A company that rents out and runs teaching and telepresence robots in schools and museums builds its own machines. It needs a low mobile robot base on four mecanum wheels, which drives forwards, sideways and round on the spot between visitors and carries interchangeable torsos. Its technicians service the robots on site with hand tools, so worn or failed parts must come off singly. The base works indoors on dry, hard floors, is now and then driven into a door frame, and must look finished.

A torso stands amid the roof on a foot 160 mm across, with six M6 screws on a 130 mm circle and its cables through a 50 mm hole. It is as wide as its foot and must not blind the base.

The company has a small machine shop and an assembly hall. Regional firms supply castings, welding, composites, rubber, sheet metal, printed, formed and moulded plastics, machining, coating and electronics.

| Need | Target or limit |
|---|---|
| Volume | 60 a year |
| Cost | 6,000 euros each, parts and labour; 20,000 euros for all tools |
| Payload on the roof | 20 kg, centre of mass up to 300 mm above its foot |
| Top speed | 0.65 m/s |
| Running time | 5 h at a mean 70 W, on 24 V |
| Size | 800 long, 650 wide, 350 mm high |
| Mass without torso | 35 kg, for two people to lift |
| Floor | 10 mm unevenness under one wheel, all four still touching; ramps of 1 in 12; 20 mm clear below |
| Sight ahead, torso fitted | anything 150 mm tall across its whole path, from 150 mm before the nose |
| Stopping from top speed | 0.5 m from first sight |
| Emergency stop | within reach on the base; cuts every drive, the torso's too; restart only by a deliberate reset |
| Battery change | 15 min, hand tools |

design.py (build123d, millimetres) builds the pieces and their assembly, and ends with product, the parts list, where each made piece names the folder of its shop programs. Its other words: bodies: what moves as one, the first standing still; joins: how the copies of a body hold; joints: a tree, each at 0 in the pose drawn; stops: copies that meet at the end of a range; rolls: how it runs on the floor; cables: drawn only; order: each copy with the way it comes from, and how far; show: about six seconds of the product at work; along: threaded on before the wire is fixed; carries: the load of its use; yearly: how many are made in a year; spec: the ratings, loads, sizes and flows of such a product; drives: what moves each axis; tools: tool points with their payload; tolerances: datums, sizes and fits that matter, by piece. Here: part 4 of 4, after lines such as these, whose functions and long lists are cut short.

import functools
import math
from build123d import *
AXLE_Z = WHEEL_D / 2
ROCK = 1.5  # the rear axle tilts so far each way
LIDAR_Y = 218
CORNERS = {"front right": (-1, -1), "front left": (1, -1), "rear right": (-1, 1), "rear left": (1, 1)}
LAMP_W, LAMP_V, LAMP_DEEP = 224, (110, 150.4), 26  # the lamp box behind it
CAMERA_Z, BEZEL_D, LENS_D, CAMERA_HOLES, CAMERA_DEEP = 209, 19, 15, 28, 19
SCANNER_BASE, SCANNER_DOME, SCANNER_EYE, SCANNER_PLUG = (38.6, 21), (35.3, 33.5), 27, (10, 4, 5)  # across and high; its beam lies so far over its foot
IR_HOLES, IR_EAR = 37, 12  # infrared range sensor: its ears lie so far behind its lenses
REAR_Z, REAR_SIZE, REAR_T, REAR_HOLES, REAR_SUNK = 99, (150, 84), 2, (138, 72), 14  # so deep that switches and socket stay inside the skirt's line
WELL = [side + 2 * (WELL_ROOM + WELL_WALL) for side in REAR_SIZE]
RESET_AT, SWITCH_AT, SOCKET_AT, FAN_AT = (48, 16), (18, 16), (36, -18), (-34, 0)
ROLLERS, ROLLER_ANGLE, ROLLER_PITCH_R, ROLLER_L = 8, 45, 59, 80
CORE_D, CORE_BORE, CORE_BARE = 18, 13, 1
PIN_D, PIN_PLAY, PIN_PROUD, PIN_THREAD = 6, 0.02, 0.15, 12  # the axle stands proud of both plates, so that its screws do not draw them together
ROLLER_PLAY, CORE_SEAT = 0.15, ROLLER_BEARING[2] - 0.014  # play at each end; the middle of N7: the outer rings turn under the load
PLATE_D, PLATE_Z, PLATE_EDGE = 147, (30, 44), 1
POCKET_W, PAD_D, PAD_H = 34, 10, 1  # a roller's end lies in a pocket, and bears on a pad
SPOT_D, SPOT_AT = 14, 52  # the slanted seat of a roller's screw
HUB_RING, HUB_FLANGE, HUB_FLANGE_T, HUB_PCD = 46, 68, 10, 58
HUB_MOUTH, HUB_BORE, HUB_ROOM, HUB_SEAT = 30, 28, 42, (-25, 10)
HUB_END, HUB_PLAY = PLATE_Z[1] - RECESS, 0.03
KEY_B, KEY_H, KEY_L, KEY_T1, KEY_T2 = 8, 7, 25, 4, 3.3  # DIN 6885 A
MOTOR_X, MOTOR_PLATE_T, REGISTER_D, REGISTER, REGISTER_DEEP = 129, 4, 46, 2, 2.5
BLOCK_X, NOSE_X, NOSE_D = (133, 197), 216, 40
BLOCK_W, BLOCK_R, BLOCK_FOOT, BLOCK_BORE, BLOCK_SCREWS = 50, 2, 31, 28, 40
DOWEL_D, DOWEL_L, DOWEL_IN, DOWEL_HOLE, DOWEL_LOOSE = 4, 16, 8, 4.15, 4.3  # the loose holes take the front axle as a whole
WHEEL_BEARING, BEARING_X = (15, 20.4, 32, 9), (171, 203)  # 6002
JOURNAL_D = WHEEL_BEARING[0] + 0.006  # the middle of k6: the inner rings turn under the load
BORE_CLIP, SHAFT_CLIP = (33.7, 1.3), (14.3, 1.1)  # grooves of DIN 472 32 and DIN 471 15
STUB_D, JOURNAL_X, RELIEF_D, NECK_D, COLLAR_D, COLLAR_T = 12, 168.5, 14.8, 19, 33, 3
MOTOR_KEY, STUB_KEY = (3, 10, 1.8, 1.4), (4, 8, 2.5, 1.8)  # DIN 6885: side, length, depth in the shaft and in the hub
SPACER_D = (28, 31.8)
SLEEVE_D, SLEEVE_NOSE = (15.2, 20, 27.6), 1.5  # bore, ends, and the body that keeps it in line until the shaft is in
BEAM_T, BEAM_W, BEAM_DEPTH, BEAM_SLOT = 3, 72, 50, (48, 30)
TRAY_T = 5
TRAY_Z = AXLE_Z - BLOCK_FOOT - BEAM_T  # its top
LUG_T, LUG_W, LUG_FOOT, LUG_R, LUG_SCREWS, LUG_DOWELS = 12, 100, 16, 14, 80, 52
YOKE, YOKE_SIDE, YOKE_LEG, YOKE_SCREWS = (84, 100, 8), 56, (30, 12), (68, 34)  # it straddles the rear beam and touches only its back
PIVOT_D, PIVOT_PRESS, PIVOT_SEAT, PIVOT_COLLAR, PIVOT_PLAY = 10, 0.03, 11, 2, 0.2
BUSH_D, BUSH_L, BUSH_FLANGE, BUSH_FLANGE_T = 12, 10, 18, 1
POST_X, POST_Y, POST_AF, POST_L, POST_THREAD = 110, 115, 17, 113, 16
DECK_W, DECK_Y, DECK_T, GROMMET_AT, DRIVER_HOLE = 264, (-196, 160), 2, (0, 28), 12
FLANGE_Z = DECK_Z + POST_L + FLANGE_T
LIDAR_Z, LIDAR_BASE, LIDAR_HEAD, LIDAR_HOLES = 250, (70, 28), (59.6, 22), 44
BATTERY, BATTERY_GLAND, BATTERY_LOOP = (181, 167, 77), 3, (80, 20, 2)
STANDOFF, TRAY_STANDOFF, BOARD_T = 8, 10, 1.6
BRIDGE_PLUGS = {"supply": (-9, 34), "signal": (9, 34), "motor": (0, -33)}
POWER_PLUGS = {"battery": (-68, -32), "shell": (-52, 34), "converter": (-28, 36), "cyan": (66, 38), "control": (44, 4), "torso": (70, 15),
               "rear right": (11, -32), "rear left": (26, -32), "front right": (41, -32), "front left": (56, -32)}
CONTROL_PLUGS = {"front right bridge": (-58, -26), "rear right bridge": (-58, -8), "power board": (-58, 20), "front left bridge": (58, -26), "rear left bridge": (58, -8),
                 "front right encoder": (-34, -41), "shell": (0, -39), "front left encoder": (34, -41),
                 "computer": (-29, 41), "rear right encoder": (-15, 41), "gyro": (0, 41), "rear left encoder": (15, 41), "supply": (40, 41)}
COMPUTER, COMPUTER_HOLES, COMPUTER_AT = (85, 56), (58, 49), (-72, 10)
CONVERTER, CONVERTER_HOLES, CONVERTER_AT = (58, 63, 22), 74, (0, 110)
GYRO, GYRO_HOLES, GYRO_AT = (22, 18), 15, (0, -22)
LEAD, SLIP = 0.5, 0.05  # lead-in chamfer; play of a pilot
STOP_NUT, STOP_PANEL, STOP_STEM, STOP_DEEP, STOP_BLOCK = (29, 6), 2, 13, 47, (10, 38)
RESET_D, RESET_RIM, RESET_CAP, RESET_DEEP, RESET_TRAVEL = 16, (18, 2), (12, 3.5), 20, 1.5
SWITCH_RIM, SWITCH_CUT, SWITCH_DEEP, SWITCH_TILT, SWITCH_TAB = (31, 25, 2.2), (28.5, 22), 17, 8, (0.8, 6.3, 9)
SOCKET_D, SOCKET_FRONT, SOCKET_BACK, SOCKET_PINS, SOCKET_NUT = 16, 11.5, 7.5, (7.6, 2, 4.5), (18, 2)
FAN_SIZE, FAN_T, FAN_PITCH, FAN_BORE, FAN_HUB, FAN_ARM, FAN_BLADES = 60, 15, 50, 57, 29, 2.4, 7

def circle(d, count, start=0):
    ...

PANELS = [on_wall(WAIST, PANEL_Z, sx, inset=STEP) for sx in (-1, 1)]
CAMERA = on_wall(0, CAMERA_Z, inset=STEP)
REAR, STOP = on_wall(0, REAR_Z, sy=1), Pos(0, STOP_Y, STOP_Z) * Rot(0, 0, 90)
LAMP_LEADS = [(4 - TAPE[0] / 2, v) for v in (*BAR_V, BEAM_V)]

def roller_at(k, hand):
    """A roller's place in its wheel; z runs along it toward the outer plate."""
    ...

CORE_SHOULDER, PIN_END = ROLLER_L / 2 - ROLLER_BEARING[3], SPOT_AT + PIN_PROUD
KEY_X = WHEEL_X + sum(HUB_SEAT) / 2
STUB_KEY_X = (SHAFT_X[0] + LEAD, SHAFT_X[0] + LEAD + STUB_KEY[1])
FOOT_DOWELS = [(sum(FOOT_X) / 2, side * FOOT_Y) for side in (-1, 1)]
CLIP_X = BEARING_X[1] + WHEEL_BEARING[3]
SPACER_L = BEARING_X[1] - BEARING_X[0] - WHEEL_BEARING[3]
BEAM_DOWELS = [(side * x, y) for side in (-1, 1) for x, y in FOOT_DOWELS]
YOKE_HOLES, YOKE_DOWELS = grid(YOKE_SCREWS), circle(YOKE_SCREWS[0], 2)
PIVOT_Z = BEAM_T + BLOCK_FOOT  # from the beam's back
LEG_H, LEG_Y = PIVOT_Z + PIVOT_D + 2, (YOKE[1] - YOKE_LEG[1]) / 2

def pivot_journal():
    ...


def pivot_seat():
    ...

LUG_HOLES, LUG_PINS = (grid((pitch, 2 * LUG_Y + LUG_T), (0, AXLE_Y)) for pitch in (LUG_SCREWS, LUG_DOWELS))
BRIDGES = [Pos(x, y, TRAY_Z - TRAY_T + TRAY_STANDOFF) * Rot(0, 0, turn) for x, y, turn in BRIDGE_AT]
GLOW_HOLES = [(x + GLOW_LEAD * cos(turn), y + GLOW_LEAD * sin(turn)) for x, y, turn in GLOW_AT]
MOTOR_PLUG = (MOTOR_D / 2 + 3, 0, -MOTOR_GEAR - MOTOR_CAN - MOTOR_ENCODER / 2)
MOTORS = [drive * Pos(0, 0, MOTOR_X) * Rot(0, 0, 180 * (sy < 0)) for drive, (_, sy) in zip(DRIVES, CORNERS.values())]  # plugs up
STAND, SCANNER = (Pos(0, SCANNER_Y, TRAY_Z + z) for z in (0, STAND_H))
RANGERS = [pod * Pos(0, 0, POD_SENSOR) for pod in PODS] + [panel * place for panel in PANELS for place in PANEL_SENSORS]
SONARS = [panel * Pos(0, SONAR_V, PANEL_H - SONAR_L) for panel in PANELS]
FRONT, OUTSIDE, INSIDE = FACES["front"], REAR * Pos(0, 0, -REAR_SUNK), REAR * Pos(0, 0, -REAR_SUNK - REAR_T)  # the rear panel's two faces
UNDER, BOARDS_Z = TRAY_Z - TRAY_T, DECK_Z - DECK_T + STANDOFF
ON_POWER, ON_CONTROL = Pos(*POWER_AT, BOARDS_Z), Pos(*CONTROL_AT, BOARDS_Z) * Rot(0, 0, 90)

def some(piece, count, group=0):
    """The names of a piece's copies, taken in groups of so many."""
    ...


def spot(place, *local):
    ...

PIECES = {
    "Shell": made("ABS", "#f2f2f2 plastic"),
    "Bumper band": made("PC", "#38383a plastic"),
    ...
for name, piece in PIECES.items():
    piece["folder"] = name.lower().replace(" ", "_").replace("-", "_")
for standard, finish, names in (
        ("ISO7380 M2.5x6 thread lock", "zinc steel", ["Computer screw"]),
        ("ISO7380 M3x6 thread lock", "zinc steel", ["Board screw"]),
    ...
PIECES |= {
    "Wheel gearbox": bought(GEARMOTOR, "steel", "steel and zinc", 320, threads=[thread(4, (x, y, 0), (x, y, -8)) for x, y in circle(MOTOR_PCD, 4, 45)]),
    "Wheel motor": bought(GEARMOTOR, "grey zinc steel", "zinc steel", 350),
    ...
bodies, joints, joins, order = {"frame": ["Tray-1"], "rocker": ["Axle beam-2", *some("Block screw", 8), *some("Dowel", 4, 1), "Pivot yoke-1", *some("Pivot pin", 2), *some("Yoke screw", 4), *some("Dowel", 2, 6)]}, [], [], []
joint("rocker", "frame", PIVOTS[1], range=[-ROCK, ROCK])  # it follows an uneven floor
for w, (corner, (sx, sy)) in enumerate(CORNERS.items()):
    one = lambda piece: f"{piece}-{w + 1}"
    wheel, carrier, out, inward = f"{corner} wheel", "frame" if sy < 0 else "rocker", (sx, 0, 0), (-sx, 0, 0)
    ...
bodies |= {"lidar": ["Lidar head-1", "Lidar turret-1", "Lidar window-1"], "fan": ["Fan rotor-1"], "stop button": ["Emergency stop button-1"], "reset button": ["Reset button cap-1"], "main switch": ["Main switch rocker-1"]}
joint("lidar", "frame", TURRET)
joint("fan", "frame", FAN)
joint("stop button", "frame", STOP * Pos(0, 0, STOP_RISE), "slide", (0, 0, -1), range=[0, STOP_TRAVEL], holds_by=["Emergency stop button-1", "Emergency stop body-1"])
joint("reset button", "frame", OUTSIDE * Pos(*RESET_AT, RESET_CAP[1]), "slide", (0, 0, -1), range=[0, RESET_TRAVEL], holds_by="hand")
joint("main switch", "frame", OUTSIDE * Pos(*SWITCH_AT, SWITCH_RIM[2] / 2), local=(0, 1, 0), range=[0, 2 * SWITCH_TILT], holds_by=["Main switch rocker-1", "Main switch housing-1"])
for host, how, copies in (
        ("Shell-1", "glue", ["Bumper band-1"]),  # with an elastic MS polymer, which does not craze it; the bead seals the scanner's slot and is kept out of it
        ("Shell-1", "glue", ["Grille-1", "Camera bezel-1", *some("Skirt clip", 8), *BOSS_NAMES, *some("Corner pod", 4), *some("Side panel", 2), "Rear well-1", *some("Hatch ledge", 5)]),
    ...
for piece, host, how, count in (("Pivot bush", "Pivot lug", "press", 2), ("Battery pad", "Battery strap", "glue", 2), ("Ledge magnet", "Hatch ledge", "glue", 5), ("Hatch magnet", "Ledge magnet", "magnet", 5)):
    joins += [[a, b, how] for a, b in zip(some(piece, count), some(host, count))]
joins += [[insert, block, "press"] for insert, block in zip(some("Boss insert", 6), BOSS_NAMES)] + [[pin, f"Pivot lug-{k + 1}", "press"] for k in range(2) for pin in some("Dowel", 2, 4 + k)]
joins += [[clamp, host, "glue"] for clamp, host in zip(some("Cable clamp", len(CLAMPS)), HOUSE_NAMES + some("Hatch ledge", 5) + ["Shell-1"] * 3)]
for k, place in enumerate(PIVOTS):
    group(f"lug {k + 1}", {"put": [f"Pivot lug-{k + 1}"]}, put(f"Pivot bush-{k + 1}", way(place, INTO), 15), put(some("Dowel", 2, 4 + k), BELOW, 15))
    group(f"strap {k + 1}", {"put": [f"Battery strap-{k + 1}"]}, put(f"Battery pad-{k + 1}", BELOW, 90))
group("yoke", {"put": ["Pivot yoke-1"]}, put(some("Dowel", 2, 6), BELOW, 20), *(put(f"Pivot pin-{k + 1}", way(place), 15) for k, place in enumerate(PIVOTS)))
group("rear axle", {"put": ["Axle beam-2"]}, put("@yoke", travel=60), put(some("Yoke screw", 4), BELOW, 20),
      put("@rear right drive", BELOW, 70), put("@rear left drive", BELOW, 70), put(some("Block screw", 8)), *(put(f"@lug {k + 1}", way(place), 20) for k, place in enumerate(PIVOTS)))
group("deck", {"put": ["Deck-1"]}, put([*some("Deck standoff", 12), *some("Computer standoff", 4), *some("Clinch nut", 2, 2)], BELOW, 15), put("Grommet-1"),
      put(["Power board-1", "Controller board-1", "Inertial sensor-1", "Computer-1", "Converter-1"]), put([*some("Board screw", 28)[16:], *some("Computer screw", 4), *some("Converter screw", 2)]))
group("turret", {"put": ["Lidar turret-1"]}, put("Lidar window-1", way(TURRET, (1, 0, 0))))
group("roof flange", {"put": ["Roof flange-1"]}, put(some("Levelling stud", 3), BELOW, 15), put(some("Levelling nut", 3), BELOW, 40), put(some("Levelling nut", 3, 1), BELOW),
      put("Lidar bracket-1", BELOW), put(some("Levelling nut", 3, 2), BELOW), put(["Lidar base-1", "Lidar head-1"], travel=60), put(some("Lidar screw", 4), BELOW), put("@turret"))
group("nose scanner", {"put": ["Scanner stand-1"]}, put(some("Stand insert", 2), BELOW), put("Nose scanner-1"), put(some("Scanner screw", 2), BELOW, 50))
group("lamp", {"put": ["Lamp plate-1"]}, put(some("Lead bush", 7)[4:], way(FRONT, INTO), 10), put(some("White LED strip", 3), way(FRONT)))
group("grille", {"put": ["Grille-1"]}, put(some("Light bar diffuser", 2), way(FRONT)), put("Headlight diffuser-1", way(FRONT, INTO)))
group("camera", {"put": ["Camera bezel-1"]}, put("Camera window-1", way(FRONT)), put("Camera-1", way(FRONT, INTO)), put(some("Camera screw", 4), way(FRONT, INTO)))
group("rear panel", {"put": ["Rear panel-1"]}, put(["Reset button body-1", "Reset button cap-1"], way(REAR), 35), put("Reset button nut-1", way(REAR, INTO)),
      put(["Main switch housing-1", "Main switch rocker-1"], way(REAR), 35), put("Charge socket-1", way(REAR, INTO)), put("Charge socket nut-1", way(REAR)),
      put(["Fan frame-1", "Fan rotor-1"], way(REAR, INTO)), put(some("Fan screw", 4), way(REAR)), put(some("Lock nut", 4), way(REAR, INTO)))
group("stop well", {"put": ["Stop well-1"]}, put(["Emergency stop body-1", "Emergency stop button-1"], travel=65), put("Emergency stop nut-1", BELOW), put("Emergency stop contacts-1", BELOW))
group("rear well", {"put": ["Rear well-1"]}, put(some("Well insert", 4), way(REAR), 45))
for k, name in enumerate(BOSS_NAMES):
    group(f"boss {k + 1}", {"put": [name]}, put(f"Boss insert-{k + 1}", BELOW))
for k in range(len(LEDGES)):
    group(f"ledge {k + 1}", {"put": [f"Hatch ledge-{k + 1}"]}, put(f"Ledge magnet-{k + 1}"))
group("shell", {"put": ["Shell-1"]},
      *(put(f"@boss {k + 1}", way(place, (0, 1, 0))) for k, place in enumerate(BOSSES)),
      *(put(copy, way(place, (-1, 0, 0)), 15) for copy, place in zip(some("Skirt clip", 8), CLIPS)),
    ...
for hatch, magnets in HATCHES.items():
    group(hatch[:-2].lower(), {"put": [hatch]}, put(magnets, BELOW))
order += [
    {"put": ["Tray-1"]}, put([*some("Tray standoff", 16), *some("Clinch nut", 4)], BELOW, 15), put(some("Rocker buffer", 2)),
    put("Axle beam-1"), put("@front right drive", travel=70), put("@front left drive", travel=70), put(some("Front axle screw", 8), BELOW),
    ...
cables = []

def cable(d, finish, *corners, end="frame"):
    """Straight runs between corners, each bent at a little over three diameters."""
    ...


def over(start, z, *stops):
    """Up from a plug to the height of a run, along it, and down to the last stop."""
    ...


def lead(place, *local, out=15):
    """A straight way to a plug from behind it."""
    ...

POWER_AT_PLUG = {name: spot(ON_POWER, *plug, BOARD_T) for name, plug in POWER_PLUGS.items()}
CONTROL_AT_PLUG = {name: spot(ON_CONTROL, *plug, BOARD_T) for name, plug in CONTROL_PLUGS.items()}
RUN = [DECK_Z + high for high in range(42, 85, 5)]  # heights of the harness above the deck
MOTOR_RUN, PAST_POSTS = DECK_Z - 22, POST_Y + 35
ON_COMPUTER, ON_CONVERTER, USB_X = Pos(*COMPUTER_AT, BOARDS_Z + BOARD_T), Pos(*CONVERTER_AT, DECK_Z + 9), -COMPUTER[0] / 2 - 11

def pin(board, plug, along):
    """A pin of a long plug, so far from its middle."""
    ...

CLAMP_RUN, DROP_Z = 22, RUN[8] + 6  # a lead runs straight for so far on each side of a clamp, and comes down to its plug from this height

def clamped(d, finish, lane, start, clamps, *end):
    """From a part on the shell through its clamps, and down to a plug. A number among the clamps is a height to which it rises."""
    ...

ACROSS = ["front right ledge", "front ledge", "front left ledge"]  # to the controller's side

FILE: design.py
cable(6, "red", *over((*GROMMET_AT, TRAY_Z + BATTERY[2] + BATTERY_GLAND), RUN[5], POWER_AT_PLUG["battery"]))
for w, (corner, (sx, sy)) in enumerate(CORNERS.items()):
    plugs = {name: spot(BRIDGES[w], *plug, BOARD_T) for name, plug in BRIDGE_PLUGS.items()}
    windings, encoder = (spot(MOTORS[w], MOTOR_PLUG[0] - 4, side * sx * sy * 4.5, MOTOR_PLUG[2]) for side in (1, -1))
    carrier, inside_posts = "frame" if sy < 0 else "rocker", [(-POST_X / 2, -POST_Y / 2)] * (sy > 0)
    cable(4.5, "red", *over(POWER_AT_PLUG[corner], RUN[2 + w % 2], *inside_posts, plugs["supply"]))
    cable(3, "grey", *over(CONTROL_AT_PLUG[f"{corner} bridge"], RUN[w % 2], *[(POST_X / 2 + sx * 5, -PAST_POSTS)] * (sy < 0), plugs["signal"]))
    cable(4, "black", *over(plugs["motor"], MOTOR_RUN - 5 * (w % 2), *[(plugs["motor"][0], PAST_POSTS)] * (sy > 0), windings), end=carrier)
    if sy < 0:  # round the deck's front edge
        edge = (encoder[0] + sx * 20, DECK_Y[0] - 25)
        cable(3, "grey", *over(CONTROL_AT_PLUG[f"{corner} encoder"], RUN[7], (POST_X / 2 + sx * 10, -POST_Y), edge + (MOTOR_RUN + 8,)), (*encoder[:2], MOTOR_RUN + 8), encoder)
    else:
        cable(3, "grey", *over(CONTROL_AT_PLUG[f"{corner} encoder"], RUN[7], encoder), end=carrier)
    behind = lead(RANGERS[w], 0, 0, -IR_EAR - 6.5, out=20)
    onward = {"front right": ACROSS[1:], "front left": ACROSS[2:], "rear right": ["rear roof", "rear right ledge", *ACROSS], "rear left": ["rear left ledge"]}[corner]
    clamped(2.5, "grey", w, behind[::-1], [f"{corner} house", DROP_Z, *onward], pin(ON_CONTROL, CONTROL_PLUGS["shell"], sy * (9 + 1.5 * sx)))

for k in range(len(PANELS)):
    for n, behind in enumerate([lead(place, 0, 0, -IR_EAR - 6.5) for place in RANGERS[4 + 2 * k:6 + 2 * k]] + [lead(SONARS[k], 0, -6, -BOARD_T - 6)]):
        plug = pin(ON_CONTROL, CONTROL_PLUGS["shell"], (-4.5, 4.5, 1.5)[n] * (2 * k - 1))
        if k:  # these lie next to the controller
            cable(2.5, "grey", *over(plug, RUN[4], behind[0]), behind[1])
        else:
            clamped(2.5, "grey", 4 + n, behind[::-1], [DROP_Z, *ACROSS], plug)

inlet, outlet, second = ([spot(ON_CONVERTER, x, side * (CONVERTER[1] / 2 + out), 0) for out in (20, 0)] for x, side in ((-15, 1), (15, -1), (-15, -1)))
cable(3.5, "red", *over(POWER_AT_PLUG["converter"], RUN[3], inlet[0]), inlet[1])
cable(3.5, "red", *over(CONTROL_AT_PLUG["supply"], RUN[0], outlet[0]), outlet[1])
feed = [spot(ON_COMPUTER, 21, COMPUTER[1] / 2 + out, 1.6) for out in (40, 0.5)]  # room for a straight USB-C plug
cable(3.5, "red", second[1], *over(second[0], RUN[0], feed[0]), feed[1])
cable(3, "grey", *over(CONTROL_AT_PLUG["computer"], RUN[0], spot(ON_COMPUTER, 10, -24.5, 8.5)))
cable(3, "grey", *over(CONTROL_AT_PLUG["gyro"], RUN[0] - 6, spot(Pos(*GYRO_AT, BOARDS_Z + BOARD_T), 0, -6.5, 6)))
cable(3.5, "grey", *over(CONTROL_AT_PLUG["power board"], RUN[5], POWER_AT_PLUG["control"]))

scanner, camera = [(LIDAR_BASE[0] / 2 + out, LIDAR_Y, LIDAR_Z + 10) for out in (24, 4)], lead(CAMERA, 0, -8, -CAMERA_DEEP - BOARD_T - 5, out=25)
ports = [[spot(ON_COMPUTER, USB_X - out, y, z) for out in (40, 0)] for y, z in ((-1, 8), (-19, 12), (-19, 4))]
cable(3.5, "black", ports[0][1], *over(ports[0][0], RUN[5], (-POST_X / 2, POST_Y + 45), (scanner[0][0], POST_Y + 45), scanner[0]), scanner[1])
clamped(3.5, "black", 9, camera[::-1], [DROP_Z, "front right ledge"], *ports[1])
nose, (port_x, _, port_z) = [spot(SCANNER, 0, SCANNER_BASE[0] / 2 + SCANNER_PLUG[1] + out, SCANNER_BASE[1] / 2) for out in (0, 22)], ports[2][0]
past_post = [(-POST_X - POST_AF, DECK_Y[0] - 10), (-POST_X - POST_AF + 5, -POST_Y), (port_x, -POST_Y + 15)]
cable(3.5, "black", *nose, *[(x, y, port_z) for x, y in (nose[1][:2], *past_post)], *ports[2])

TAIL, OVER_WELL = ["tail", "rear roof", "rear right ledge"], REAR_Z + WELL[1] / 2 + 10
for k, (d, lane, rise, behind) in enumerate(((4, 9, [OVER_WELL], lead(INSIDE * Pos(*SOCKET_AT), 0, -SOCKET_PINS[0] / 2, -SOCKET_BACK - SOCKET_PINS[2], out=35)),
                                             (4, 10, [OVER_WELL], lead(OUTSIDE * Pos(*SWITCH_AT), 0, 5.5, -SWITCH_DEEP - SWITCH_TAB[2], out=20)),
                                             (3, 4, [OVER_WELL], lead(OUTSIDE * Pos(*RESET_AT), 4, 0, -RESET_DEEP - 6, out=20)),
                                             (3, 5, [], lead(STOP, STOP_BLOCK[0] / 2, STOP_BLOCK[1] / 2 - 5, 2 - STOP_DEEP, out=20)),
                                             (3, 6, [], lead(STOP, -STOP_BLOCK[0] / 2, STOP_BLOCK[1] / 2 - 5, 2 - STOP_DEEP, out=20)),
                                             (2.5, 7, [OVER_WELL], lead(INSIDE, FAN_AT[0], FAN_AT[1] + FAN_SIZE / 2 - 1, -FAN_T, out=12)))):
    clamped(d, "black", lane, behind[::-1], rise + TAIL, pin(ON_POWER, POWER_PLUGS["shell"], 4.2 * k - 10.5))
for k, hole in enumerate(LAMP_LEADS):
    behind = lead(FRONT, *hole, -LAMP_DEEP, out=25 - 5 * k)
    clamped(2, "white", 9 + k, behind[::-1], [DROP_Z, "front roof"], pin(ON_POWER, POWER_PLUGS["shell"], 6.3))
for x, y in GLOW_HOLES:
    cable(2, "blue", *over(POWER_AT_PLUG["cyan"], RUN[4] + 3, *[(POST_X / 2, -POST_Y / 2)] * (y > 0), (x, y, UNDER)))


def size(at, band, **more):
    return {"at": [round(v, 3) for v in at], "size": band, **more}


def face(at, band):
    return {"at": [round(v, 3) for v in at], "place": band}


def held(*features):
    return {"general": "ISO 2768-mK", "features": list(features)}


def hub_circle(z):
    """The eight screw holes, clocked from the keyway or from the axles' bores."""
    return [{"at": [round(x, 3), round(y, 3), z], "position": 0.1} for x, y in circle(HUB_PCD, ROLLERS)]


def plate_sizes(hand):
    rollers = [roller_at(k, hand) for k in range(ROLLERS)]
    return held(size((0, 0, sum(PLATE_Z) / 2), "H8"), face((0, HUB_FLANGE / 2 - 1, PLATE_Z[0]), 0.03), *hub_circle(PLATE_Z[0] + 3),
                *(size(spot(place, PIN_D / 2, 0, SPOT_AT - 6), "H7", position=0.05) for place in rollers),
                *(face(spot(place, (PIN_D + PAD_D - 2 * LEAD) / 4, 0, ROLLER_L / 2 + ROLLER_PLAY), 0.03) for place in rollers),
                *(face(spot(place, -PIN_D / 2 - 2, 0, SPOT_AT), 0.03) for place in rollers))


SIDES = (-1, 1)
TOLERANCES = {
    "Wheel shaft": held(*(size((JOURNAL_D / 2, 0, x + WHEEL_BEARING[3] / 2), "js6", ra=0.8) for x in BEARING_X),
                        size(((HUB_BORE - HUB_PLAY) / 2, 0, KEY_X), "js7"), size((-STUB_D / 2, 0, sum(STUB_KEY_X) / 2), "h7"),
                        face(((JOURNAL_D + NECK_D) / 4, 0, CLIP_X), 0.02), face(((JOURNAL_D + SHAFT_CLIP[0]) / 4, 0, BEARING_X[0] - SHAFT_CLIP[1]), 0.02),
                        *(face((side * KEY_B / 2, KEY_T1 / 2 - HUB_BORE / 2, KEY_X), 0.015) for side in SIDES),
                        *(face((STUB_D / 2 - STUB_KEY[2] * 0.6, side * STUB_KEY[0] / 2, sum(STUB_KEY_X) / 2), 0.015) for side in SIDES)),
    "Bearing block": held(size((0, 0, sum(BEARING_X) / 2), "H7", ra=0.8), size((0, 0, BLOCK_X[0] + REGISTER), "H8"),
                          face((0, (BLOCK_BORE + WHEEL_BEARING[2]) / 4, BEARING_X[0]), 0.02), face((0, (BORE_CLIP[0] + WHEEL_BEARING[2]) / 4, CLIP_X + BORE_CLIP[1]), 0.02),
                          *(size((BLOCK_FOOT - DOWEL_IN / 2, y, z), "H7", position=0.03) for z, y in FOOT_DOWELS)),
    "Bearing spacer": held(size((SPACER_D[1] / 2, 0, SPACER_L / 2), "js10"), size((0, 0, SPACER_L / 2), "H10"), *(face((sum(SPACER_D) / 4, 0, z), 0.02) for z in (0, SPACER_L))),
    "Bearing sleeve": held(size((SLEEVE_D[2] / 2, 0, SPACER_L / 2), "h10"), size((0, 0, SPACER_L / 2), "H11"), *(face((sum(SLEEVE_D[:2]) / 4, 0, z), 0.02) for z in (0, SPACER_L))),
    "Motor plate": held(size(((REGISTER_D - SLIP) / 2, 0, MOTOR_PLATE_T + REGISTER / 2), "js8"), size((0, 0, MOTOR_PLATE_T / 2), "JS9")),
    "Wheel hub": held(size((0, HUB_BORE / 2, sum(HUB_SEAT) / 2), "H7"), *(size(((HUB_RING - SLIP) / 2, 0, side * (PLATE_Z[0] + HUB_END) / 2), "js8") for side in SIDES),
                      *(face((0, (HUB_RING + HUB_PCD) / 4 - 1, side * PLATE_Z[0]), 0.02) for side in SIDES),
                      *(face((side * KEY_B / 2, -(HUB_BORE + KEY_T2) / 2, sum(HUB_SEAT) / 2), 0.015) for side in SIDES),
                      *(hole for side in SIDES for hole in hub_circle(side * (PLATE_Z[0] - HUB_FLANGE_T / 2)))),
    **{f"{name} {plate} plate": plate_sizes(hand) for name, hand in (("Left-hand", -1), ("Right-hand", 1)) for plate in ("wheel", "inner")},
    "Roller core": held(*(size((CORE_SEAT / 2, 0, side * (CORE_SHOULDER + 2)), "JS7") for side in SIDES), *(face(((CORE_BORE + CORE_SEAT) / 4, 0, side * CORE_SHOULDER), 0.02) for side in SIDES)),
    "Roller axle": held(size(((PIN_D - PIN_PLAY) / 2, 0, 0), "js6", ra=0.8), *(face((PIN_D / 2 - 0.6, 0, side * PIN_END), 0.03) for side in SIDES)),
    "Pivot pin": held(size((pivot_journal()[1][0] / 2, 0, PIVOT_COLLAR + BUSH_L / 2), "js7", ra=0.8), size((pivot_seat()[1][0] / 2, 0, -PIVOT_SEAT / 2), "js6"),
                      *(face((BUSH_FLANGE / 2 - 1, 0, z), 0.02) for z in (0, PIVOT_COLLAR))),
    "Pivot yoke": held(*(size((0, side * LEG_Y, PIVOT_Z), "H7", position=0.05) for side in SIDES), *(face((PIVOT_D, side * YOKE[1] / 2, PIVOT_Z), 0.03) for side in SIDES),
                       *(size((x, y, -YOKE[2] / 2), "H7", position=0.03) for x, y in YOKE_DOWELS)),
    "Pivot lug": held(size((0, 0, -LUG_T / 2), "H7", position=0.05), face((0, BUSH_FLANGE / 2 - 1, 0), 0.03),
                      *(size((side * LUG_DOWELS / 2, TRAY_Z - AXLE_Z + DOWEL_IN / 2, -LUG_T / 2), "H7", position=0.03) for side in SIDES)),
    "Axle beam": held(*(size((x, y, BEAM_T / 2), "H8", position=0.1) for x, y in BEAM_DOWELS + YOKE_DOWELS)),
    "Tray": held(*(size((x, y, TRAY_T / 2), "H8", position=0.1) for x, y in LUG_PINS)),
}

WHEEL_JOINTS = [f"{corner} wheel" for corner in CORNERS]
product = {
    "name": "Mecanum wheeled mobile robot base",
    "yearly": 60,
    "pieces": PIECES,
    "bodies": bodies,
    "joins": joins,
    "joints": joints,
    "stops": [{"joint": "rocker", "at": side * ROCK, "between": [f"Bearing block-{3 + k}", f"Rocker buffer-{1 + k}"]} for k, side in enumerate((-1, 1))],
    "drives": [{"joint": name, "by": [f"Wheel gearbox-{w + 1}", f"Gearbox shaft-{w + 1}"], "rated": 3, "peak": 6, "speed": 492} for w, name in enumerate(WHEEL_JOINTS)]  # 82 rpm, 0.65 m/s
    + [{"joint": "lidar", "by": ["Lidar base-1", "Lidar head-1"], "rated": 0.02, "peak": 0.04, "speed": 3600}],
    "tools": [{"on": "Roof flange-1", "at": [0, 0, FLANGE_Z], "payload_kg": 20}],
    "carries": [{"on": ["Roof flange-1"], "newtons": 200}],
    "rolls": {"along": [0, -1, 0], "wheels": [[name, *some("Roller tread", ROLLERS, w)] for w, name in enumerate(WHEEL_JOINTS)]},
    "tolerances": TOLERANCES,
    "cables": cables,
    "order": order,
    "show": [
        {"light": True, "seconds": 0.5},
        {"move": {"roll": 480, "lidar": 900, "fan": 1800}, "seconds": 2.5},
        {"move": {"lidar": 1080, "fan": 2160}, "seconds": 0.5},
        {"move": {"roll": 0, "lidar": 1980, "fan": 3960}, "seconds": 2.5},
    ],
    "spec": {"grams": 27000, "size": [578, 694, 303], "volts": 24, "watts": 70, "run_hours": 5},
}
